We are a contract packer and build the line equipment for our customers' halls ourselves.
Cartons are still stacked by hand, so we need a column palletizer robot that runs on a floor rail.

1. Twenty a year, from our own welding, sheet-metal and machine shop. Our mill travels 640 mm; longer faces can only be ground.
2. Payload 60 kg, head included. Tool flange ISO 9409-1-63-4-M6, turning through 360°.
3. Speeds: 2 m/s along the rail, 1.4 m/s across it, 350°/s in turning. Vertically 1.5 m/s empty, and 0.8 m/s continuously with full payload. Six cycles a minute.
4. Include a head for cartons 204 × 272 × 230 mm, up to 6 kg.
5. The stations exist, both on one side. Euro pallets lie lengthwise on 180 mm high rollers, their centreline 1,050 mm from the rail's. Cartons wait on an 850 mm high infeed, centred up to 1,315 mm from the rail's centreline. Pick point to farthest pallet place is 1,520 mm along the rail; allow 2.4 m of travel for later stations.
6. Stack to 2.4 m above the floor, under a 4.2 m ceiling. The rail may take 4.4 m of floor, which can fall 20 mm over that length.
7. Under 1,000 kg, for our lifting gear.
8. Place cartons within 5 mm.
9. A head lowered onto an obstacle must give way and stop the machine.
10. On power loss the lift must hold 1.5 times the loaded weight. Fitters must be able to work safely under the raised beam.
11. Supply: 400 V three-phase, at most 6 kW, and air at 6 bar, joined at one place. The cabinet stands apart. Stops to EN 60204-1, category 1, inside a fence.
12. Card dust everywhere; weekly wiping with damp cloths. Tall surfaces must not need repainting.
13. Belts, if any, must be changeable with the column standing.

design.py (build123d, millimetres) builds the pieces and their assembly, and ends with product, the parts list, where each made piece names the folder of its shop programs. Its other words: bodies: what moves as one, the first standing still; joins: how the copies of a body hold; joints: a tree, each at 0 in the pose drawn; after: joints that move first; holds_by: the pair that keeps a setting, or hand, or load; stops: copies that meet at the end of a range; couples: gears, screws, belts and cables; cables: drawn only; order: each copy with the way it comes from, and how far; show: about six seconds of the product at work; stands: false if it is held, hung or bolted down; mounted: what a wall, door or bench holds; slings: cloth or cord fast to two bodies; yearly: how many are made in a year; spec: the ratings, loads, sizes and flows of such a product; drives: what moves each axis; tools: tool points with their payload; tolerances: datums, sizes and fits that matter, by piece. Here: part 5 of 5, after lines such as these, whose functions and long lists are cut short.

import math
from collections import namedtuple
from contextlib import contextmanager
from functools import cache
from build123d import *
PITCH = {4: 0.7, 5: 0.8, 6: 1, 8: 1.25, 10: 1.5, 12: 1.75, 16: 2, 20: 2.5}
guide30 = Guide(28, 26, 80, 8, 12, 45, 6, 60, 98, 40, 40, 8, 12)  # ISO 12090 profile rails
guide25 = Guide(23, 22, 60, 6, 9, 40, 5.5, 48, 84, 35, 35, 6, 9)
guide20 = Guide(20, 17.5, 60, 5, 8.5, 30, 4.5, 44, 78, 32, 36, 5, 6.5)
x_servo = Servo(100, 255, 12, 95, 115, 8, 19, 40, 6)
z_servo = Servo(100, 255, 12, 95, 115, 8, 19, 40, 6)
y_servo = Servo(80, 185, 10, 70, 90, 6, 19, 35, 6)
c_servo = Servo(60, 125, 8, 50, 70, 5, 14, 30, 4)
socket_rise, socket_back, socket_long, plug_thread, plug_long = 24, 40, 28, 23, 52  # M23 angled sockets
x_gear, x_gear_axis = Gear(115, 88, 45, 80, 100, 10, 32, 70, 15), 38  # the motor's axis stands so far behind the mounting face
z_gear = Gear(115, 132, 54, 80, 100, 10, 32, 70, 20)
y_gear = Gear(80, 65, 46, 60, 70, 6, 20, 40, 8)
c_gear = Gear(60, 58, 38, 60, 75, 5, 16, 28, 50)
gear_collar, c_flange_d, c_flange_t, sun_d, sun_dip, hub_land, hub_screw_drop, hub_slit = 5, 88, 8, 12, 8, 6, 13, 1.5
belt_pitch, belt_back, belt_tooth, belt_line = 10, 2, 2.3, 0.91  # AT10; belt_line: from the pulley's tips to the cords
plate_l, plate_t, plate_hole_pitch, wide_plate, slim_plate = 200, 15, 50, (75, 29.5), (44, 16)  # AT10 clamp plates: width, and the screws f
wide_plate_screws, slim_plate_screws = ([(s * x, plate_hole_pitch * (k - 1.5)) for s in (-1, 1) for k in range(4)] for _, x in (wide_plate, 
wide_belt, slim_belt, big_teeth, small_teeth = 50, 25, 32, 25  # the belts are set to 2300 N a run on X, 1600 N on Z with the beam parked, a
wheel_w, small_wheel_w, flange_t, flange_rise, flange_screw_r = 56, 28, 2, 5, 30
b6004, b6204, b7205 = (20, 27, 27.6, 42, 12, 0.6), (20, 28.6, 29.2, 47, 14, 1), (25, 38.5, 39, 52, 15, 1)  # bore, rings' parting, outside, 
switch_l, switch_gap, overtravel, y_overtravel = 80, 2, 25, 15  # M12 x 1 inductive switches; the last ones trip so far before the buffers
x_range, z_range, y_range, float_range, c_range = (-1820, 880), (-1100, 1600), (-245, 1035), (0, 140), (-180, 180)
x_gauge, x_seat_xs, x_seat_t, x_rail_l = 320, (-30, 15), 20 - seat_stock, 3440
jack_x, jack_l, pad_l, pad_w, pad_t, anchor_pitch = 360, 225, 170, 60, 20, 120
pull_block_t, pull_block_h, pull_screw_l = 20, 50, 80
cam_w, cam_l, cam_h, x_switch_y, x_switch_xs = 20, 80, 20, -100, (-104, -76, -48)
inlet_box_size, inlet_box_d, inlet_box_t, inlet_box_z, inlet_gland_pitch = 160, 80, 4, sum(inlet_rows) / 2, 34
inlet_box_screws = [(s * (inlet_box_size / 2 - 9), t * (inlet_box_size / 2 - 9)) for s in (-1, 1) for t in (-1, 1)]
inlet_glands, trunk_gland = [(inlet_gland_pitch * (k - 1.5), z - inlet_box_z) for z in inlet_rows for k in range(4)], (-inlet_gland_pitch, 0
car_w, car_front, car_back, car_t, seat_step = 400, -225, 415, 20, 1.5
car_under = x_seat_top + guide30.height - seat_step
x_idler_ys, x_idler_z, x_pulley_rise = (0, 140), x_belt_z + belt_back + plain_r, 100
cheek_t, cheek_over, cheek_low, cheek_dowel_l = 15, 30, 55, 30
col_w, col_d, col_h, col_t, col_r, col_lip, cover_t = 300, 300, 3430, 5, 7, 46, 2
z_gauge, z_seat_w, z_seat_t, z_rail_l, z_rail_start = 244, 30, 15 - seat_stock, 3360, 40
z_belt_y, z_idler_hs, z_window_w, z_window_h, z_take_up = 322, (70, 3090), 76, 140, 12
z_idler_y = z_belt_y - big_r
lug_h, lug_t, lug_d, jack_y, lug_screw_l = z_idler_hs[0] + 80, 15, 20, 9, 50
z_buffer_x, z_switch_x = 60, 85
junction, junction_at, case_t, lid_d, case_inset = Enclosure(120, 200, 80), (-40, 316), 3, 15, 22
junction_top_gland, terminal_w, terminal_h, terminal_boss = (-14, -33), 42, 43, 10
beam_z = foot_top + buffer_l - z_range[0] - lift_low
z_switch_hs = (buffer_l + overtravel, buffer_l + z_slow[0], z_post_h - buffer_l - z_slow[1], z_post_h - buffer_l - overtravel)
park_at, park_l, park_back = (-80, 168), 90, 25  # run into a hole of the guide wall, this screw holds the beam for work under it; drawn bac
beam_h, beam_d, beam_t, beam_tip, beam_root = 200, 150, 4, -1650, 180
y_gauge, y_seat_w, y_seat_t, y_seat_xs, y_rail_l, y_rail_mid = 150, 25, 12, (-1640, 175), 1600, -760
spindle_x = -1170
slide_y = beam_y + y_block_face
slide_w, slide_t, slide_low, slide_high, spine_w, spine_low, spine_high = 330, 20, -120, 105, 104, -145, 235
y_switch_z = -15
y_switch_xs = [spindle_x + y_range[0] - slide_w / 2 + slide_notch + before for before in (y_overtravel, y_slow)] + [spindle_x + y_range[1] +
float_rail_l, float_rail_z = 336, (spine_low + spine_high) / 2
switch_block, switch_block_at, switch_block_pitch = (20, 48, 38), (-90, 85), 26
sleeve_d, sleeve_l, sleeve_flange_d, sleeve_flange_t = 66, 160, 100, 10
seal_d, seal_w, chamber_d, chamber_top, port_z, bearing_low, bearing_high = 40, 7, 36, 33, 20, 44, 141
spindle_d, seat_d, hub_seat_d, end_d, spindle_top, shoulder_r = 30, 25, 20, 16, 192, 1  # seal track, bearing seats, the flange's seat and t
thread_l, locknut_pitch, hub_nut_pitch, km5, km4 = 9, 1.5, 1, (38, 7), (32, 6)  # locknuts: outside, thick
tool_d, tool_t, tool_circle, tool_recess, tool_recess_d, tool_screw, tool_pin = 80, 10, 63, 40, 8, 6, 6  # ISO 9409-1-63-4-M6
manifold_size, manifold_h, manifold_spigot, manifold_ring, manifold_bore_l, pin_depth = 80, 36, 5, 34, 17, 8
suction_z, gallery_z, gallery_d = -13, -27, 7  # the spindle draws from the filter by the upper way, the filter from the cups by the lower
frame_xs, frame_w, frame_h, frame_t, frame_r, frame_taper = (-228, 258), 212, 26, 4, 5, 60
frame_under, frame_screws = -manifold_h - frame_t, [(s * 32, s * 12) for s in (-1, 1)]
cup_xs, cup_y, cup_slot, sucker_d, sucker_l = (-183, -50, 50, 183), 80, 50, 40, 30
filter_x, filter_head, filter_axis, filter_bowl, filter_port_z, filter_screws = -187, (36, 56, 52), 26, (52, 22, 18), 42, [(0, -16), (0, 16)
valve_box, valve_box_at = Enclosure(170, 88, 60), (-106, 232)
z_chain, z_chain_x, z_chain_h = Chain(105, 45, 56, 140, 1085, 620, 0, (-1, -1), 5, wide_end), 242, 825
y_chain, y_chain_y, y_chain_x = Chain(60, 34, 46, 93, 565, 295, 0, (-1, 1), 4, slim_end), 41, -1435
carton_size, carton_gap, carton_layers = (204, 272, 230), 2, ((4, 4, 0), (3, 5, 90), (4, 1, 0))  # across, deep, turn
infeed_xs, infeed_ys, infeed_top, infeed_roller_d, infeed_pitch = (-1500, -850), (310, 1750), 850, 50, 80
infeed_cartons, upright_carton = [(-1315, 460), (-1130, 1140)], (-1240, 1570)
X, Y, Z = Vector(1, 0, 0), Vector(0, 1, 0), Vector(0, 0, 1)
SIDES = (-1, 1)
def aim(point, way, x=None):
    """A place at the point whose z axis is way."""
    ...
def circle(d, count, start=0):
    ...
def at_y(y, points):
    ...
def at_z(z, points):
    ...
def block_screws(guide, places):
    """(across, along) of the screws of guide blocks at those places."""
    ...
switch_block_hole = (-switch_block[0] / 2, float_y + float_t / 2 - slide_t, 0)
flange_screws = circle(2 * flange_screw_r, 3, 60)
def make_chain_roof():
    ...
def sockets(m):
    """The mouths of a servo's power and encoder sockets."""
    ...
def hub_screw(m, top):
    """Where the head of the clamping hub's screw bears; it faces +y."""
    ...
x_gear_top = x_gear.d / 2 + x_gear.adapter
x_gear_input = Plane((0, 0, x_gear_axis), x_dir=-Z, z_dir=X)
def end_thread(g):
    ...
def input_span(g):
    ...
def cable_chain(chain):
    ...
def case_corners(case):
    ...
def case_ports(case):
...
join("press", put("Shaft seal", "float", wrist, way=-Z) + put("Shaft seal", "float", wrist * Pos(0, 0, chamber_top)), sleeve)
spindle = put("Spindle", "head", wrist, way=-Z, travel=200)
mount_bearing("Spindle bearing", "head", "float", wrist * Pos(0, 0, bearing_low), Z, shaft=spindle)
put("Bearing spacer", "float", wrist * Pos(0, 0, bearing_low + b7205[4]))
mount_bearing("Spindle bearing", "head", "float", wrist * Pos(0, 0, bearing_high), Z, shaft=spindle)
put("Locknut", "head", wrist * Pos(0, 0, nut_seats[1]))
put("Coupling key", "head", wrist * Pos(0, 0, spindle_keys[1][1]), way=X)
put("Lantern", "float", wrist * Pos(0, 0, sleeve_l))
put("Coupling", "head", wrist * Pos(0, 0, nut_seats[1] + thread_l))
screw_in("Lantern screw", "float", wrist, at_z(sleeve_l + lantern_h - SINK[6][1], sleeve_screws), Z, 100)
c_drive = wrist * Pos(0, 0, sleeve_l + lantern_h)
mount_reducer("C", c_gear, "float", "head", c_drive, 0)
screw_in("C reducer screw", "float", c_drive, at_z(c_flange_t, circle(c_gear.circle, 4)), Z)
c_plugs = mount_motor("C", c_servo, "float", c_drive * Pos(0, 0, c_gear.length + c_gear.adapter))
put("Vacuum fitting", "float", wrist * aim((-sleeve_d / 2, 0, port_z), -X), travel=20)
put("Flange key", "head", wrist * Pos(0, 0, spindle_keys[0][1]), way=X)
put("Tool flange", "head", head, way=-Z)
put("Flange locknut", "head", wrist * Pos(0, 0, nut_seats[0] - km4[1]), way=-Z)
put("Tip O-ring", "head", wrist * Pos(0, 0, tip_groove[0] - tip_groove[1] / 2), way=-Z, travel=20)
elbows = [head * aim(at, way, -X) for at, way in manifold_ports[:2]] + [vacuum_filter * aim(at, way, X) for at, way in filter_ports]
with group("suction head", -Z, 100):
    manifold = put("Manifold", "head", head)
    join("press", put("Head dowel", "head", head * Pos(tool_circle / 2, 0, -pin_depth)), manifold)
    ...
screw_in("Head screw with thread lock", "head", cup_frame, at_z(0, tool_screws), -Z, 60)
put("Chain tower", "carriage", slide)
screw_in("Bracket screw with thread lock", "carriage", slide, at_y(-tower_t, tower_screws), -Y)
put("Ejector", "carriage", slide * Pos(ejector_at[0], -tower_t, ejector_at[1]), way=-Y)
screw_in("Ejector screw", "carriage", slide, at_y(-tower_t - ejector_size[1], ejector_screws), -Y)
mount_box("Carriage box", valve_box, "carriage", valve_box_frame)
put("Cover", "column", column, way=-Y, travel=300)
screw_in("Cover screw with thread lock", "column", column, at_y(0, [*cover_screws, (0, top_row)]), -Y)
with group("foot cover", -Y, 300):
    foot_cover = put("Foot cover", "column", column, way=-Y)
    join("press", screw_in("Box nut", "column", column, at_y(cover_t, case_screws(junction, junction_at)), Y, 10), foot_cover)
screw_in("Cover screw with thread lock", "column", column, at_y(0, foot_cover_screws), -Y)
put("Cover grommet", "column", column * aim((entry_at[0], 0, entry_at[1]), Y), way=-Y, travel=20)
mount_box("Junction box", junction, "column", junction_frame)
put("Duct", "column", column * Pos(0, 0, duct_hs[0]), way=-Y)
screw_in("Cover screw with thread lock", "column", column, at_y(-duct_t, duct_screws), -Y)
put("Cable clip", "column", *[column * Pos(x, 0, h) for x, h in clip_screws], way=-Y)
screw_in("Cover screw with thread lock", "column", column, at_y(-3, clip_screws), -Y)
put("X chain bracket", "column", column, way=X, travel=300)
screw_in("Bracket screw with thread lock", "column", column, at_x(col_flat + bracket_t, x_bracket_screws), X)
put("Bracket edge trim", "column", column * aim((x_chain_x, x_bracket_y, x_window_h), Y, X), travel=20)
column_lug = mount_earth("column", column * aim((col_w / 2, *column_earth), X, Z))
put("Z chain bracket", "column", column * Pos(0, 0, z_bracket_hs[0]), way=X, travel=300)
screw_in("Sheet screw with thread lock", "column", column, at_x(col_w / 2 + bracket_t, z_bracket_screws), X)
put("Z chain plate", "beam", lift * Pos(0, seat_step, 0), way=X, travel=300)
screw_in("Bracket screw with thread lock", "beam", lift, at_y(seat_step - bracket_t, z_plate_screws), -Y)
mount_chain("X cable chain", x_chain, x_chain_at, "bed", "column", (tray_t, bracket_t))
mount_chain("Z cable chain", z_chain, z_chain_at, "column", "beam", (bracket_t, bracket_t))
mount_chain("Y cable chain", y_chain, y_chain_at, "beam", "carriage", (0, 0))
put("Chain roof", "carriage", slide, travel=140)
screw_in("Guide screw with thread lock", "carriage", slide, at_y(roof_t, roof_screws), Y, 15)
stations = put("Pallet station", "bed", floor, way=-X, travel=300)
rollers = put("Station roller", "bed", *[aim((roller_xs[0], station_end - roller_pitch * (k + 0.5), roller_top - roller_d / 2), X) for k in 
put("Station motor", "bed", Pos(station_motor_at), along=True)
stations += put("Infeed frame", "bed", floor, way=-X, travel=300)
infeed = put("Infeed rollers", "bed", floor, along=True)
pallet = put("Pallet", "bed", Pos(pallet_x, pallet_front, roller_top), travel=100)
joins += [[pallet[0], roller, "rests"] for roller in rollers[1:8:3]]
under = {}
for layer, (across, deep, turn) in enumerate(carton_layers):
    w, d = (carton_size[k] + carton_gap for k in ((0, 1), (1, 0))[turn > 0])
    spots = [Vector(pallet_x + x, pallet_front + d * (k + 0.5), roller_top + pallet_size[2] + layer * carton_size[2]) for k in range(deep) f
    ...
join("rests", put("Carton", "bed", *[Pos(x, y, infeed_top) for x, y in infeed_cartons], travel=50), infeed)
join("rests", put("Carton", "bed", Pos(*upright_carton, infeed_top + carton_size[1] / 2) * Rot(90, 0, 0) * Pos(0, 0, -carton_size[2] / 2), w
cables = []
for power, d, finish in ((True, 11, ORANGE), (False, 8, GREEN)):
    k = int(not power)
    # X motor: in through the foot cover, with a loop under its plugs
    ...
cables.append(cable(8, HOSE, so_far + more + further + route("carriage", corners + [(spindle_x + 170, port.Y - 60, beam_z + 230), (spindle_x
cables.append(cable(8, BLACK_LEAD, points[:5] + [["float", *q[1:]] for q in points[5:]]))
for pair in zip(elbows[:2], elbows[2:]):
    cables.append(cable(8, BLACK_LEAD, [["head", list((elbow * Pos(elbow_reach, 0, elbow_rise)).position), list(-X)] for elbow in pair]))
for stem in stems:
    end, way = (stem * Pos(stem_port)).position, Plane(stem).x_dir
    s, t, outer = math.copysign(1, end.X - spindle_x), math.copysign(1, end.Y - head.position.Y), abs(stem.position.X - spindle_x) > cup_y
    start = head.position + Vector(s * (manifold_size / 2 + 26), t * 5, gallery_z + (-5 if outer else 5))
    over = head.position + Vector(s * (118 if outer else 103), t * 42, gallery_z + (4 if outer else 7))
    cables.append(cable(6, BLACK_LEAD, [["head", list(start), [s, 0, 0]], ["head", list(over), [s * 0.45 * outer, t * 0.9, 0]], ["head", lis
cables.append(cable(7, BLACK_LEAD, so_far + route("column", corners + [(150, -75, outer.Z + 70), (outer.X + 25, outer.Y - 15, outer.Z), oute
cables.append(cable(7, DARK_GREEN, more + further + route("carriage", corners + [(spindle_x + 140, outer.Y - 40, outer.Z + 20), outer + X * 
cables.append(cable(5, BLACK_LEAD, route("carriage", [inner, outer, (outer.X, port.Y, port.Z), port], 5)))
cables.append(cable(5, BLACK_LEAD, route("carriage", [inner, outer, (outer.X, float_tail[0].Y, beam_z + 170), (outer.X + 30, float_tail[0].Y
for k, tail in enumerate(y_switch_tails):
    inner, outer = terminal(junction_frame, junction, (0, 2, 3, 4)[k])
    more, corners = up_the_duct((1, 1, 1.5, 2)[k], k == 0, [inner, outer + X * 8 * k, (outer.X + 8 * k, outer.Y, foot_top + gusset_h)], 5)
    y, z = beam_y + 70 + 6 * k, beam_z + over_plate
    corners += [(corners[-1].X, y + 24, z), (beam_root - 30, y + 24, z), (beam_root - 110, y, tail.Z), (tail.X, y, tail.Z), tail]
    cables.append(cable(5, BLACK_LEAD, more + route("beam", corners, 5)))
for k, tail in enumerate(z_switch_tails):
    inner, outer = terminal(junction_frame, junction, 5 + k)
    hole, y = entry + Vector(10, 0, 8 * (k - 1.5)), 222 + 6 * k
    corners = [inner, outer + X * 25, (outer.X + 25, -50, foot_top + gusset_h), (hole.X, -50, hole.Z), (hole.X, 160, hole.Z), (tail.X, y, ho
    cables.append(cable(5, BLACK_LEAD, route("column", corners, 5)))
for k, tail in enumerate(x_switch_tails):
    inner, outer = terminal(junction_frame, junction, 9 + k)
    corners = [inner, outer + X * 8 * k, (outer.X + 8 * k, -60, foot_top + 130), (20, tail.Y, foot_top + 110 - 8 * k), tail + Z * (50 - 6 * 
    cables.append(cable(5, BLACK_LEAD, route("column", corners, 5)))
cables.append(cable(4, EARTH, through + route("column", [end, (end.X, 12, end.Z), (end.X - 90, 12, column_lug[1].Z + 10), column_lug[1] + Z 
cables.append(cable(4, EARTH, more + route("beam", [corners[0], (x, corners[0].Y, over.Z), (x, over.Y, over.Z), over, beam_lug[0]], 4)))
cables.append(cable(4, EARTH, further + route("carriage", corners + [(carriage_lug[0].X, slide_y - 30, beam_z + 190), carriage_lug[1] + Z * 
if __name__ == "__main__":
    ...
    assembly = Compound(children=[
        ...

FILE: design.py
        places["Z cable chain"][0] * cable_chain(z_chain),  # Z cable chain-1
        places["Y cable chain"][0] * cable_chain(y_chain),  # Y cable chain-1
        places["Chain roof"][0] * make_chain_roof(),  # Chain roof-1
        places["Pallet station"][0] * make_station_frame(),  # Pallet station-1
        *[at * make_station_roller() for at in places["Station roller"]],  # Station roller
        places["Station motor"][0] * make_station_motor(),  # Station motor-1
        places["Infeed frame"][0] * make_infeed_frame(),  # Infeed frame-1
        places["Infeed rollers"][0] * make_infeed_rollers(),  # Infeed rollers-1
        places["Pallet"][0] * make_pallet(),  # Pallet-1
        *[at * make_carton() for at in places["Carton"]],  # Carton
    ])


# ================================================================ the product
S235, STAINLESS, ALU, ALU_SHEET, C45, ALLOY = "mild steel S235", "stainless steel 304", "aluminium 6061-T6", "aluminium 5052-H32", "steel C45", "alloy steel 42CrMo4"
BLUE, GREY, ZINC, BRUSHED, ANODISED, BLACK, BLACKENED = "#1b5a9c paint", "#6c706e paint", "zinc steel", "stainless steel", "aluminium", "black anodised aluminium", "blackened steel"


def made(name, material, finish):
    return {name: {"folder": name.lower().replace(" ", "_"), "material": material, "finish": finish, **({"threads": switch_threads[name]} if name in switch_threads else {})}}


def unit(what, material, finish, grams, threads=(), **more):
    return {"bought": what, "material": material, "finish": finish, "grams": grams, **({"threads": list(threads)} if threads else {}), **more}


def threads(points, way, d, depth, pitch=None, male=False):
    return [{"male": male, "d": d, "pitch": pitch or PITCH[d], "from": list(Vector(p)), "to": list(Vector(p) + way * depth)} for p in points]


def guide_pieces(axis, g, size, length, per_metre, grams):
    what = f"profile rail guide size {size}, preloaded ball blocks ({axis})"
    return {f"{axis} rail": unit(what, "steel", "steel", round(per_metre * length)),
            f"{axis} block": unit(what, "steel", "steel", grams, threads(at_z(g.height, block_screws(g, [(0, 0)])), -Z, g.block_screw, g.thread))}


def drive_pieces(axis, m, g, motor, motor_grams, reducer, reducer_grams, finish):
    mouths = threads(sockets(m), Z, plug_thread, 10, 1, True)
    top, way = (x_gear_input.offset(x_gear_top), -X) if g is x_gear else (Plane.XY.offset(g.length + g.adapter), -Z)
    for_motor = threads([top.from_local_coords(p) for p in circle(m.circle, 4, 45)], way, m.screw, 1.5 * m.screw + 2)
    for_mount = threads(at_z(0, circle(g.circle, 4, 45)), Z, g.screw, 2.2 * g.screw) * (g is not c_gear)
    for_pulley = threads([(0, 0, -gear_collar - g.reach)], Z, *end_thread(g)) * (g is not c_gear)
    seat = hub_screw(m, input_span(g)[1])
    for_hub = threads([(seat.X, -hub_slit / 2, seat.Z)], -Y, m.clamp, m.clamp + 8)
    pieces = {f"{axis} motor": unit(motor, "aluminium", "black paint", round(0.75 * motor_grams), mouths),
              f"{axis} motor rotor": unit(motor, "steel", "steel", round(0.25 * motor_grams)),
              f"{axis} reducer": unit(reducer, "steel", finish, round((0.7 if g is x_gear else 0.55) * reducer_grams), for_mount + for_motor * (g is x_gear)),
              f"{axis} reducer output": unit(reducer, "steel", "steel", round(0.25 * reducer_grams), for_pulley),
              f"{axis} reducer input": unit(reducer, "steel", "steel", round(m.shaft * m.reach / 3), for_hub)}
    return pieces | ({} if g is x_gear else {f"{axis} reducer adapter": unit(reducer, "aluminium", "black paint", round(0.15 * reducer_grams), for_motor)})


def box_pieces(name, case, grams, what):
    size = f"enclosure {case.w} x {case.h} x {case.d}, IP65, with threaded entries and caps over its fixing screws"
    tapped_holes = threads(at_y(-terminal_boss, strip_screws(case)), Y, 4, terminal_boss - 0.5) + threads(at_y(lid_d - case.d, case_corners(case)), Y, 4, 14)
    tapped_holes += [t for at, way in case_ports(case) for t in threads([at], -way, 16, case_t, 1.5)]
    return {name: unit(size, "PC", "#a9b0b4 plastic", grams, tapped_holes), f"{name} lid": unit(size, "PC", "#a9b0b4 plastic", grams // 3),
            f"{name} terminals": unit(what, "PA6", "grey plastic", grams // 2)}


def hinge(name, on, frame):
    return {"name": name, "type": "hinge", "on": on, "moves": name, "at": list(frame.position), "axis": [round(v) for v in Plane(frame).z_dir]}


def gearing(axis, drive, ratio):
    return {"follows": f"{axis} rotor", "drive": drive, "ratio": ratio, "between": [f"{axis} reducer input-1", f"{axis} reducer output-1"], "unit": True}


switch_threads = {"X carriage": threads([(x, x_switch_y, 0) for x in x_switch_xs], Z, 12, car_t, 1), "Guide wall": threads([(z_switch_x, 0, h) for h in z_switch_hs], -Y, 12, col_t, 1),
                  "Beam tube": threads([(x, beam_d, y_switch_z) for x in y_switch_xs], -Y, 12, beam_t, 1), "Switch block": threads([switch_block_hole], X, 12, switch_block[0], 1)}
BIG_SERVO, big_servo_grams = "AC servo motor 400 V 2 kW, 6.4 Nm, 6000 rpm at most, with 24 V brake 9 Nm, absolute encoder and thermal protector", 8000  # on X, and on Z, which has no counterweight
X_BELT = "open toothed belt AT10, 50 wide, steel cords (X)"
STATION, INFEED = "powered roller conveyor for pallets", "roller conveyor for cartons"
cup_face = head.position + Z * (frame_under - sucker_l)
pick = Vector(*infeed_cartons[0], infeed_top + carton_size[2]) - cup_face
place = list(under.values())[-1] + Vector(0, carton_size[1] + carton_gap, carton_size[2]) - cup_face  # behind the last carton of the top row

product = {
    "name": "Column palletizer robot on a floor rail",
    "yearly": 20,
    "pieces": {
        **made("Bed tube", S235, BLUE),
        **made("X seat", S235, BLUE),
        **made("Bed end plate", S235, BLUE),
        **made("End pad", S235, BLUE),
        **made("Pull block", S235, BLUE),
        **made("Outrigger", S235, BLUE),
        **made("Jack sleeve", S235, BLUE),
        **made("Tray post", S235, BLUE),
        **made("Switch cam", S235, BLUE),
        **made("Foot pad", S235, ZINC),
        **made("Belt anchor", S235, ZINC),
        **made("Anchor clamp", S235, ZINC),
        **made("Connector plate", S235, ZINC),
        **made("Drive cheek", S235, ZINC),
        **made("Cheek foot", S235, ZINC),
        **made("Outer cheek", S235, ZINC),
        **made("Pulley washer", S235, ZINC),
        **made("Y washer", S235, ZINC),
        **made("Plain flange", S235, ZINC),
        **made("Toothed flange", S235, ZINC),
        **made("Y flange", S235, ZINC),
        **made("Bulkhead", S235, ZINC),
        **made("Idler block", S235, ZINC),
        **made("Idler shoe", S235, ZINC),
        **made("Nut block", S235, ZINC),
        **made("Buffer post", S235, ZINC),
        **made("Front tray", S235, GREY),
        **made("Rear tray", S235, GREY),
        **made("X carriage", S235, GREY),
        **made("Lift plate", S235, ZINC),
        **made("Foot plate", STAINLESS, BRUSHED),
        **made("Left channel", STAINLESS, BRUSHED),
        **made("Right channel", STAINLESS, BRUSHED),
        **made("Guide wall", STAINLESS, BRUSHED),
        **made("Back wall", STAINLESS, BRUSHED),
        **made("Z seat", STAINLESS, BRUSHED),
        **made("Gusset", STAINLESS, BRUSHED),
        **made("Diaphragm", STAINLESS, BRUSHED),
        **made("Cap", STAINLESS, BRUSHED),
        **made("Jack lug", STAINLESS, BRUSHED),
        **made("Cover", STAINLESS, BRUSHED),
        **made("Foot cover", STAINLESS, BRUSHED),
        **made("Duct", STAINLESS, BRUSHED),
        **made("X chain bracket", STAINLESS, BRUSHED),
        **made("Z chain bracket", STAINLESS, BRUSHED),
        **made("Z chain plate", STAINLESS, BRUSHED),
        **made("Beam tube", STAINLESS, BRUSHED),
        **made("Root plate", STAINLESS, BRUSHED),
        **made("Brace", STAINLESS, BRUSHED),
        **made("Y seat", STAINLESS, BRUSHED),
        **made("Pull lug", STAINLESS, BRUSHED),
        **made("Y chain guide", STAINLESS, BRUSHED),
        **made("Chain tower", STAINLESS, BRUSHED),

        **made("Root cover", STAINLESS, BRUSHED),
        **made("Toothed idler", ALU, ANODISED),
        **made("Y idler", ALU, ANODISED),
        **made("Z belt carrier", ALU, ANODISED),
        **made("Y drive mount", ALU, ANODISED),
        **made("Y stop", ALU, ANODISED),
        **made("Y carriage", ALU, ANODISED),
        **made("Y belt holder", ALU, ANODISED),
        **made("Y clamp plate", ALU, ANODISED),
        **made("Float stop", ALU, ANODISED),
        **made("Switch block", ALU, ANODISED),
        **made("Float plate", ALU, ANODISED),
        **made("Sleeve holder", ALU, ANODISED),
        **made("Lantern", ALU, ANODISED),
        **made("Manifold", ALU, BLACK),
        **made("Plain idler", ALU, BLACK),
        **made("Reducer cup", ALU, BLACK),
        **made("Cup frame", ALU_SHEET, ANODISED),
        **made("Hose hood", ALU_SHEET, BLACK),
        **made("Chain roof", ALU_SHEET, BLACK),
        **made("Idler axle", C45, BLACKENED),
        **made("Idler bush", C45, BLACKENED),
        **made("Sleeve", C45, BLACKENED),
        **made("Bearing spacer", C45, BLACKENED),
        **made("Tool flange", C45, BLACKENED),
        **made("Spindle", ALLOY, BLACKENED),
        "X rail screw": {"bought": "ISO4762 M8x30"},
        "Anchor screw with thread lock": {"bought": "ISO7380 M8x35"},
        "Post screw": {"bought": "ISO4762 M10x70"},
        "Bracket screw with thread lock": {"bought": "ISO4762 M6x12"},
        "Cheek screw with thread lock": {"bought": "ISO4762 M8x70"},
        "Cheek foot screw with thread lock": {"bought": "ISO4762 M10x75"},
        "Cheek tie screw with thread lock": {"bought": "ISO4762 M10x50"},
        "Axle screw with thread lock": {"bought": "ISO7380 M8x16"},
        "Long axle screw with thread lock": {"bought": "ISO7380 M8x50"},
        "Pulley screw with thread lock": {"bought": "ISO4762 M12x35"},
        "X block screw": {"bought": "ISO4762 M8x20"},
        "X motor screw": {"bought": "ISO4762 M8x25"},
        "Z motor screw": {"bought": "ISO4762 M8x25"},
        "Y motor screw": {"bought": "ISO4762 M6x20"},
        "C motor screw": {"bought": "ISO4762 M5x16"},
        "Z rail screw": {"bought": "ISO4762 M6x25"},
        "Idler screw": {"bought": "ISO4762 M10x30"},
        "Top post screw": {"bought": "ISO4762 M10x75"},
        "Cup screw": {"bought": "ISO4762 M8x25"},
        "Z block screw": {"bought": "ISO4762 M6x14"},
        "Z clamp screw with thread lock": {"bought": "ISO4762 M8x35"},
        "Carrier screw": {"bought": "ISO4762 M10x30"},
        "Earth screw": {"bought": "ISO4762 M5x8"},
        "Foot screw": {"bought": "ISO4762 M16x35"},
        "Y rail screw": {"bought": "ISO4762 M5x20"},
        "Mount screw": {"bought": "ISO4762 M8x50"},
        "Idler bolt": {"bought": "ISO4762 M12x60"},
        "Tension screw": {"bought": "ISO4762 M8x30"},
        "Y stop screw": {"bought": "ISO4762 M6x55"},
        "Y block screw": {"bought": "ISO4762 M5x20"},
        "Y clamp fixing screw": {"bought": "ISO4762 M6x25"},
        "Root screw": {"bought": "ISO4762 M12x25"},
        "Brace screw": {"bought": "ISO4762 M10x25"},
        "Float rail screw": {"bought": "ISO4762 M5x20"},
        "Float stop screw with thread lock": {"bought": "ISO4762 M6x55"},
        "Hub screw": {"bought": "ISO4762 M6x16"},
        "C hub screw": {"bought": "ISO4762 M4x12"},
        "Float block screw": {"bought": "ISO4762 M5x12"},
        "Switch block screw": {"bought": "ISO4762 M5x60"},
        "Holder screw": {"bought": "ISO4762 M8x110"},
        "Lantern screw": {"bought": "ISO4762 M6x90"},
        "C reducer screw": {"bought": "ISO4762 M5x20"},
        "Ejector screw": {"bought": "ISO4762 M4x40"},
        "Lid screw": {"bought": "ISO4762 M4x20"},
        "Panel screw with thread lock": {"bought": "ISO7380 M6x12"},
        "Sheet screw with thread lock": {"bought": "ISO7380 M5x8"},
        "Connector screw": {"bought": "ISO7380 M4x8"},
        "Flange screw with thread lock": {"bought": "ISO7380 M4x10"},
        "Reducer screw": {"bought": "ISO7380 M10x25"},
        "Bulkhead screw with thread lock": {"bought": "ISO7380 M8x20"},
        "Lift reducer screw": {"bought": "ISO7380 M10x25"},
        "Y reducer screw": {"bought": "ISO7380 M6x20"},
        "Y pulley screw with thread lock": {"bought": "ISO7380 M6x20"},
        "Y clamp screw with thread lock": {"bought": "ISO7380 M5x35"},
        "Guide screw with thread lock": {"bought": "ISO7380 M4x8"},
        "Head screw with thread lock": {"bought": "ISO7380 M6x50"},
        "Frame screw with thread lock": {"bought": "ISO7380 M5x12"},
        "Hood screw with thread lock": {"bought": "ISO7380 M4x10"},
        "Box screw": {"bought": "ISO7380 M4x8"},
        "Terminal screw": {"bought": "ISO7380 M4x10"},
        "Cover screw with thread lock": {"bought": "ISO7380 M5x12"},
        "Chain screw with thread lock": {"bought": "ISO7380 M5x12"},
        "Levelling screw": {"bought": f"ROD M20x{jack_l}"}, "Levelling nut": {"bought": "ISO4032 M20"},
        "Pull screw": {"bought": f"ISO4017 M12x{pull_screw_l}"}, "Pull nut": {"bought": "ISO4032 M12"},
        "Jack screw": {"bought": f"ISO4017 M8x{lug_screw_l + 10}"}, "Top post nut": {"bought": "ISO4032 M10"}, "Chain nut": {"bought": "ISO4032 M5"},
        "Jack nut": {"bought": "ISO4032 M8"},
        "Web nut": {"bought": "CLINCH M6", "material": "hardened stainless steel 420", "finish": BRUSHED},  # the kind made for 304 sheet
        "Box nut": {"bought": "CLINCH M4", "material": "hardened stainless steel 420", "finish": BRUSHED},
        "Bulkhead dowel": {"bought": "ISO2338 8x20"}, "Earth lug": unit("ring lug M5 with serrated face, for two 6 mm2 wires", "copper", "nickel", 3),
        "Air inlet nut": {"bought": "ISO4035 M16x1.5"}, "Switch nut": {"bought": "ISO4035 M12x1"}, "Stem nut": {"bought": "ISO4035 M10x1"},
        "Parking screw": {"bought": f"ISO4017 M20x{park_l}"}, "Parking nut": {"bought": "ISO4035 M20"},
        "Cheek dowel": {"bought": f"ISO2338 10x{cheek_dowel_l}"}, "Axle washer": unit("wide washer ISO 7093 M8", "steel", ZINC, 6),
        "Foot dowel": {"bought": "ISO2338 12x35"}, "Root dowel": {"bought": "ISO2338 10x24"}, "Head dowel": {"bought": f"ISO2338 {tool_pin}x{2 * pin_depth}"},
        "Idler washer": {"bought": "ISO7089 M12"}, "Cable gland": {"bought": "GLAND M16", "finish": "black plastic"}, "Tip O-ring": {"bought": "ORING 12.5x2"},
        **{f"Idler bearing {r} ring": {"bought": "BEARING 6004"} for r in ("inner", "outer")},
        **{f"Y bearing {r} ring": {"bought": "BEARING 6204"} for r in ("inner", "outer")},
        **{f"Spindle bearing {r} ring": unit("angular contact ball bearing 7205 B, 25 x 52 x 15", "steel", "steel", 65) for r in ("inner", "outer")},
        **guide_pieces("X", guide30, 30, x_rail_l, 4.47, 880), **guide_pieces("Z", guide25, 25, z_rail_l, 3.21, 510),
        **guide_pieces("Y", guide20, 20, y_rail_l, 2.21, 300), **guide_pieces("Float", guide20, 20, float_rail_l, 2.21, 300),
        **drive_pieces("X", x_servo, x_gear, BIG_SERVO, big_servo_grams,
                       "right-angle hypoid reducer 15:1, size 115, 100 Nm rated, 150 Nm peak, taper roller output for 6600 N radial, long shaft 32", 7500, "aluminium"),
        **drive_pieces("Z", z_servo, z_gear, f"{BIG_SERVO} (Z)", big_servo_grams, "planetary reducer 20:1, size 115, taper roller output for 6600 N radial, long shaft 32", 8000, "#9c1f2a paint"),
        **drive_pieces("Y", y_servo, y_gear, "AC servo motor 400 V 0.75 kW, 2.4 Nm, 3000 rpm, with 24 V brake 4.5 Nm, absolute encoder and thermal protector", 3500, "planetary reducer 8:1, size 80, taper roller output for 3200 N radial", 2100, "#9c1f2a paint"),
        **drive_pieces("C", c_servo, c_gear, "AC servo motor 400 V 0.4 kW, 1.27 Nm, 3000 rpm, with absolute encoder and thermal protector", 1300, "planetary reducer 50:1, size 60", 1100, "black paint"),
        "Motor plug": unit("M23 servo plug, keyed, 630 V 20 A", "zinc", "steel", 90, threads([(0, 0, 0)], Z, plug_thread, 10, 1)),
        "Drive pulley": unit("steel pulley AT10, 32 teeth, for a 50 belt, bored 32 H7 with keyway DIN 6885", "steel", BLACKENED, 3100),
        "Y pulley": unit("steel pulley AT10, 25 teeth, for a 25 belt, bored 20 H7 with keyway DIN 6885, tapped for flanges", "steel", BLACKENED, 990,
                         [t for s in SIDES for t in threads(at_z(s * small_wheel_w / 2, flange_screws), Z * -s, 4, 10)]),
        "X belt clamp": unit("AT10 clamp plate for a 50 belt, 75 x 200 x 15", "aluminium", ANODISED, 530),
        "Z belt clamp": unit("AT10 clamp plate for a 50 belt, 75 x 200 x 15, tapped M8", "steel", ZINC, 1550, threads(at_z(0, wide_plate_screws), -Z, 8, plate_t)),
        "Y belt clamp": unit("AT10 clamp plate for a 25 belt, 44 x 200 x 15", "aluminium", ANODISED, 310),
        "X belt run": unit(X_BELT, "TPU", "#b9b7a4 plastic", 1100), "X belt loop": unit(X_BELT, "TPU", "#b9b7a4 plastic", 160),
        "Z belt": unit("toothed belt AT10, 50 wide, steel cords (Z)", "TPU", "#b9b7a4 plastic", 1900),
        "Y belt": unit("toothed belt AT10, 25 wide, steel cords (Y)", "TPU", "#b9b7a4 plastic", 550),
        "X cable chain": unit("cable chain 45 x 105, R165, with strain-relief combs in its end links", "PA6", "black plastic", 2750),
        "Z cable chain": unit("cable chain 45 x 105, R140, with strain-relief combs in its end links", "PA6", "black plastic", 2950),
        "Y cable chain": unit("cable chain 34 x 60, R93, with strain-relief combs in its end links", "PA6", "black plastic", 750),
        "Buffer": unit("rubber buffer 40 x 50, M10 stud", "rubber", "black rubber", 110, threads([(0, 0, 0)], -Z, 10, 13, male=True)),
        **{name: unit("rubber buffer 25 x 20, M6 stud", "rubber", "black rubber", 22, threads([(0, 0, 0)], -Z, 6, 9, male=True)) for name in ("Y buffer", "Float buffer")},
        "Proximity switch": unit("inductive proximity switch M12 x 1, 24 V PNP, 4 mm on all metals", "brass", "nickel", 35, threads([(0, 0, 0)], Z, 12, switch_l - 10, 1, True)),
        "Shaft seal": unit("radial shaft seal 30 x 40 x 7, NBR", "rubber NBR", "black rubber", 7),
        "Locknut": unit("locknut KM5, M25 x 1.5, set with thread lock", "steel", "steel", 30, threads([(0, 0, 0)], Z, seat_d, km5[1], locknut_pitch)),
        "Flange locknut": unit("locknut KM4, M20 x 1, set with thread lock", "steel", "steel", 20, threads([(0, 0, 0)], Z, hub_seat_d, km4[1], hub_nut_pitch)),
        "Coupling": unit("jaw coupling size 24, 55 x 60, backlash-free, steel hubs bored 16 with keyways and set screws, 60 Nm", "steel", "steel", 750),
        "Flange key": unit("parallel key DIN 6885 A 6 x 6 x 20", "steel", "steel", 5), "Coupling key": unit("parallel key DIN 6885 A 5 x 5 x 20", "steel", "steel", 4),
        **box_pieces("Junction box", junction, 420, "terminal blocks 2.5 mm2 on DIN rail, 26 ways, 24 V"),
        **box_pieces("Carriage box", valve_box, 240, "terminal blocks 2.5 mm2 on DIN rail, 16 ways, 24 V"),
        "Power connector": unit("heavy-duty panel connector, size 16 B, 32 poles and earth, 500 V 16 A", "aluminium", "grey paint", 220),
        "Signal connector": unit("heavy-duty panel connector, size 16 B, screened, 72 poles and earth, 250 V 10 A", "aluminium", "grey paint", 220),
        "Inlet box": unit("die-cast enclosure base 160 x 160 x 80, IP65, with gasket and threaded entries", "aluminium", "grey paint", 1100,
                          threads(at_y(0, inlet_box_screws), Y, 5, 14) + threads(at_y(inlet_box_d, inlet_glands), -Y, 20, inlet_box_t, 1.5) + threads(at_y(inlet_box_d, [trunk_gland]), -Y, 16, inlet_box_t, 1.5)),
        "Screen gland": unit("EMC cable gland M20 x 1.5 for screened cables of 7 to 12, IP68", "brass", "nickel", 35, threads([(0, 0, 0)], -Z, 20, 6, 1.5, True)),
        **{name: unit("edge trim for 2 mm sheet", "rubber", "black rubber", 6) for name in ("Tray edge trim", "Root edge trim")}, "Bracket edge trim": unit("edge trim for 3 mm sheet", "rubber", "black rubber", 5),
        "Air inlet": unit("bulkhead push-in union, 8 mm tube, M16 x 1.5", "brass", "nickel", 40, threads([(0, 0, 0)], -Z, 16, 20, 1.5, True)),
        "Beam grommet": unit("grommet for a 36 hole", "rubber", "black rubber", 4), "Cover grommet": unit("grommet for a 56 hole", "rubber", "black rubber", 6),
        "Tube plug": unit("ribbed plug for square tube 80 x 80", "LDPE", "black plastic", 28),
        "Cable clip": unit("screw-on clip for two cables", "PA6", "grey plastic", 4),
        "Ejector": unit("compact vacuum ejector, 6 bar, with 24 V supply valve, 24 V blow-off valve, check valve, filter and vacuum switch", "aluminium", "black plastic", 300),
        "Vacuum fitting": unit("push-in fitting, 8 mm tube, M10 x 1 taper with sealant", "brass", "nickel", 14, threads([(0, 0, 0)], -Z, 10, 7, 1, True)),
        "Distributor": unit("push-in distributor, four 6 mm tubes, M10 x 1 with sealing ring", "brass", "black plastic", 25, threads([(0, 0, 0)], -Z, 10, 7, 1, True)),
        "Elbow": unit("push-in swivel elbow, 8 mm tube, M10 x 1 with sealing ring", "brass", "black plastic", 18, threads([(0, 0, 0)], -Z, 10, 7, 1, True)),
        "Vacuum filter": unit("in-line vacuum filter with screw-on bowl, 80 micron, ports M10 x 1", "aluminium", "dark grey plastic", 190,
                              [t for at, way in filter_ports for t in threads([at], -way, 10, 10, 1)] + threads(at_z(0, filter_screws), Z, 5, 10)),
        "Cup stem": unit("cup stem M10 x 1 with barbed nipple, elbow for 6 mm tube, and a flow valve that shuts when its cup is uncovered", "brass", "brass", 32, threads([(0, 0, frame_t)], -Z, 10, frame_t + 7, 1, True)),
        "Suction cup": unit("bell-shaped suction cup with soft lip, 40 mm", "rubber NBR", "black rubber", 6),
        "Pallet station": unit(STATION, "steel", BLUE, 60000, prop=True), "Station roller": unit(STATION, "steel", "zinc steel", 5000, prop=True),
        "Station motor": unit(STATION, "aluminium", "#77797a paint", 15000, prop=True),
        "Infeed frame": unit(INFEED, "steel", BLUE, 25000, prop=True), "Infeed rollers": unit(INFEED, "steel", "zinc steel", 25000, prop=True),
        "Pallet": unit("Euro pallet 1200 x 800", "pine", "#17606c paint", 24000, prop=True), "Carton": unit("filled carton", "card", "#8a6638 paint", 3000, prop=True),
    },
    "bodies": bodies,
    "joins": joins,
    "joints": [
        {"name": "X", "type": "slide", "on": "bed", "moves": "column", "at": [0, 95, car_under], "axis": [0, 1, 0], "range": list(x_range)},
        {"name": "Z", "type": "slide", "on": "column", "moves": "beam", "at": [0, z_belt_y, beam_z], "axis": [0, 0, 1], "range": list(z_range), "after": {"X": x_range[0], "Y": 785}},
        {"name": "Y", "type": "slide", "on": "beam", "moves": "carriage", "at": list(slide.position), "axis": [1, 0, 0], "range": list(y_range)},
        {"name": "float", "type": "slide", "on": "carriage", "moves": "float", "at": [spindle_x, slide_y + slide_t + guide20.h, beam_z], "axis": [0, 0, 1], "range": list(float_range), "holds_by": "load"},
        {"name": "C", "type": "hinge", "on": "float", "moves": "head", "at": list(wrist.position + Z * bearing_high), "axis": [0, 0, 1], "range": list(c_range)},
        *[hinge(f"X idler {k + 1}", "column", aim((0, y, x_idler_z), X)) for k, y in enumerate(x_idler_ys)],
        hinge("X pulley", "column", x_drive), hinge("X rotor", "column", x_drive * x_gear_input.location),
        *[hinge(f"Z idler {k + 1}", "column", column * aim((0, z_idler_y, h), X)) for k, h in enumerate(z_idler_hs)],
        hinge("Z pulley", "column", aim(z_drive.position, X)), hinge("Z rotor", "column", aim(z_drive.position, X)),
        hinge("Y pulley", "beam", y_drive), hinge("Y rotor", "beam", y_drive), hinge("Y idler", "beam", aim(y_idler.position, Y)),
        hinge("C rotor", "float", c_drive),
    ],
    "stops": [
        {"joint": "X", "at": x_range[0], "between": ["X carriage-1", "Buffer-1"]}, {"joint": "X", "at": x_range[1], "between": ["X carriage-1", "Buffer-3"]},
        {"joint": "Z", "at": z_range[0], "between": ["Lift plate-1", "Buffer-7"]}, {"joint": "Z", "at": z_range[1], "between": ["Lift plate-1", "Buffer-5"]},
        {"joint": "Y", "at": y_range[0], "between": ["Y carriage-1", "Y buffer-1"]}, {"joint": "Y", "at": y_range[1], "between": ["Y carriage-1", "Y buffer-2"]},
        {"joint": "float", "at": float_range[0], "between": ["Float plate-1", "Float buffer-1"]}, {"joint": "float", "at": float_range[1], "between": ["Float plate-1", "Float stop-2"]},
    ],
    "couples": [
        # The X belt lies still and the wheels ride with the column: the idlers roll on its back, and the pulley turns against them
        *[{"follows": f"X idler {k}", "drive": "X", "between": [f"Plain idler-{k}", "X belt run-1"], "friction": True} for k in (1, 2)],
        {"follows": "X pulley", "drive": "X", "ratio": 360 / (big_teeth * belt_pitch), "between": ["Drive pulley-2", "X belt run-1"], "belt": "X belt loop-1"},
        gearing("X", "X pulley", x_gear.ratio),
        {"follows": "Z idler 2", "drive": "Z", "ratio": 360 / (big_teeth * belt_pitch), "between": ["Toothed idler-2", "Z belt clamp-1"], "belt": "Z belt-1"},
        {"follows": "Z pulley", "drive": "Z idler 2", "between": ["Drive pulley-1", "Toothed idler-2"], "belt": "Z belt-1"},
        {"follows": "Z idler 1", "drive": "Z pulley", "between": ["Toothed idler-1", "Drive pulley-1"], "belt": "Z belt-1"},
        gearing("Z", "Z pulley", z_gear.ratio),
        {"follows": "Y pulley", "drive": "Y", "ratio": 360 / (small_teeth * belt_pitch), "between": ["Y pulley-1", "Y belt clamp-1"], "belt": "Y belt-1"},
        {"follows": "Y idler", "drive": "Y pulley", "between": ["Y idler-1", "Y pulley-1"], "belt": "Y belt-1"},
        gearing("Y", "Y pulley", y_gear.ratio),
        gearing("C", "C", c_gear.ratio),
    ],

    # The motor's torque, times the ratio and 0.95, over the pulley's pitch radius; the peaks of X, Z and C are current limits that spare belt and reducer.
    # X and Z have their full speed at 5600 rpm, Z with a light load or for a moment; 60 kg it lifts at 800 mm/s for good.
    # The brakes hold 2650 N on X, 900 N on Y and 3500 N on Z: twice the loaded beam's weight, and less than its belt's teeth bear.
    # In work the controller ramps each axis at 5 m/s2 at most, so that the float stays on its buffers and the cartons on the cups.
    # It lowers loads at 800 mm/s at most, so that the float's rise is enough for the stop.
    "drives": [
        {"joint": "X", "by": ["X motor-1", "X motor rotor-1"], "rated": 1790, "peak": 2800, "speed": 2000, "brake": True},
        {"joint": "Z", "by": ["Z motor-1", "Z motor rotor-1"], "rated": 2380, "peak": 4000, "speed": 1500, "brake": True},
        {"joint": "Y", "by": ["Y motor-1", "Y motor rotor-1"], "rated": 450, "peak": 1350, "speed": 1400, "brake": True},
        {"joint": "C", "by": ["C motor-1", "C motor rotor-1"], "rated": 30, "peak": 60, "speed": 350},
    ],
    "tools": [{"on": "Tool flange-1", "at": list(head.position), "payload_kg": 58}],
    "slings": [["X cable chain-1", "bed", "column"], ["Z cable chain-1", "column", "beam"], ["Y cable chain-1", "beam", "carriage"]],
    # The cabinet stands apart, with the main switch, PLC, four servo drives, brake resistor, 24 V supply and safety unit; belts and guides run open
    # inside its fence. Stop button and fence give a stop of category 1 (EN 60204-1): the drives brake on a ramp, then their torque is cut and the
    # brakes of X, Z and Y drop. If the mains fail, the brakes drop at once. From a slow-down switch on, the safety unit watches the axis's braking
    # ramp and stops it so if it runs too fast; the buffers are met at 250 mm/s at most. Each drive has a 10 A breaker, the 24 V a 2 A fuse.
    # Everything meets the robot at the connector plate under the chain tray, and the cabinet's earth at the screw beside it. The connectors'
    # terminals lie in the inlet box, whose glands grip the leads and earth their screens:
    #   400 V from drive X, 6 A rated, 10 A peak, and 24 V 0.8 A from its brake output: lower connector, 4 x 1.5 + 2 x 1 mm2 to the X motor
    #   400 V from drive Z, 6 A rated, 10 A peak, and 24 V 0.8 A from its brake output: lower connector, orange 4 x 1.5 + 2 x 1 mm2 to the Z motor
    #   400 V from drive Y, 1.8 A rated, 5.4 A peak, and 24 V 0.5 A from its brake output: lower connector, 4 x 1 + 2 x 0.5 mm2 to the Y motor
    #   400 V from drive C, 1 A rated and peak: lower connector, 4 x 1 mm2 to the C motor
    #   8 V 0.15 A from each drive's encoder input: upper connector, a screened green lead to each encoder
    #   24 V 2 A from the control supply, and the inputs and outputs of PLC and safety unit: upper connector, 18 x 0.25 mm2 to the junction box; from
    #     there a lead to each overtravel and slow-down switch of X, Z and Y, and 7 x 0.25 mm2 to the carriage box for the float switch and for the
    #     ejector's supply valve, blow-off valve and vacuum switch
    #   air at 6 bar: bulkhead union, 8 mm tube to the ejector; its vacuum passes through sleeve, spindle, manifold and filter to the eight cups, and the
    #     blow-off valve sends a pulse of air the same way, behind the check valve, to let the carton go
    "cables": cables,
    "order": benches[0],
    "show": [
        {"move": {"X": pick.Y, "Y": pick.X}, "seconds": 0.6}, {"move": {"Z": pick.Z}, "seconds": 0.9}, {"move": {"Z": 0}, "seconds": 0.9},
        {"move": {"X": place.Y, "Y": place.X, "C": 180}, "seconds": 1.3}, {"move": {"Z": place.Z}, "seconds": 1}, {"move": {"Z": 0}, "seconds": 1},
        {"move": {"X": 0, "Y": 0, "C": 0}, "seconds": 1.4},
    ],
    "stands": False,
    "mounted": pads + stations,  # two M12 floor anchors through each pad, set on site and not drawn
    "tolerances": {
        "Sleeve": {"general": "ISO 2768-mK", "datums": [[sleeve_d / 2 + 5, 0, sleeve_l - sleeve_flange_t], [0, b7205[3] / 2, bearing_high]],
                   "features": [{"at": [0, b7205[3] / 2, bearing_high], "size": "H7", "ra": 0.8}]},
        "Tool flange": {"general": "ISO 2768-mK", "datums": [[0, tool_d / 2 - 3, 0], [0, tool_recess / 2, tool_recess_d / 2]],
                        "features": [{"at": [0, tool_recess / 2, tool_recess_d / 2], "size": "H7"}, {"at": [tool_circle / 2, 0, tool_t / 2], "size": "H7", "position": 0.05}]},
        "together": [["Foot plate", "X carriage"], ["Cheek foot", "X carriage"], ["Root plate", "Lift plate"], ["Guide wall", "Bulkhead"], ["Back wall", "Bulkhead"]],
    },
    "spec": {
        "grams": 830000,
        "volts": 400, "watts": 5150,
        "loads": [{"on": "Tool flange-1", "newtons": 1400, "way": [0, 0, -1]}],  # 60 kg under the lift's peak force
        "flows": [{"of": "air", "bar": 0.8, "in": list(wrist.position + Vector(-sleeve_d / 2 - 15, 0, port_z)), "out": list(elbows[0].position), "bore": 6},
                  {"of": "air", "bar": 0.8, "in": list(elbows[1].position), "out": list(head.position + Vector(manifold_size / 2 + 5, 0, gallery_z)), "bore": 6}],
    },
}
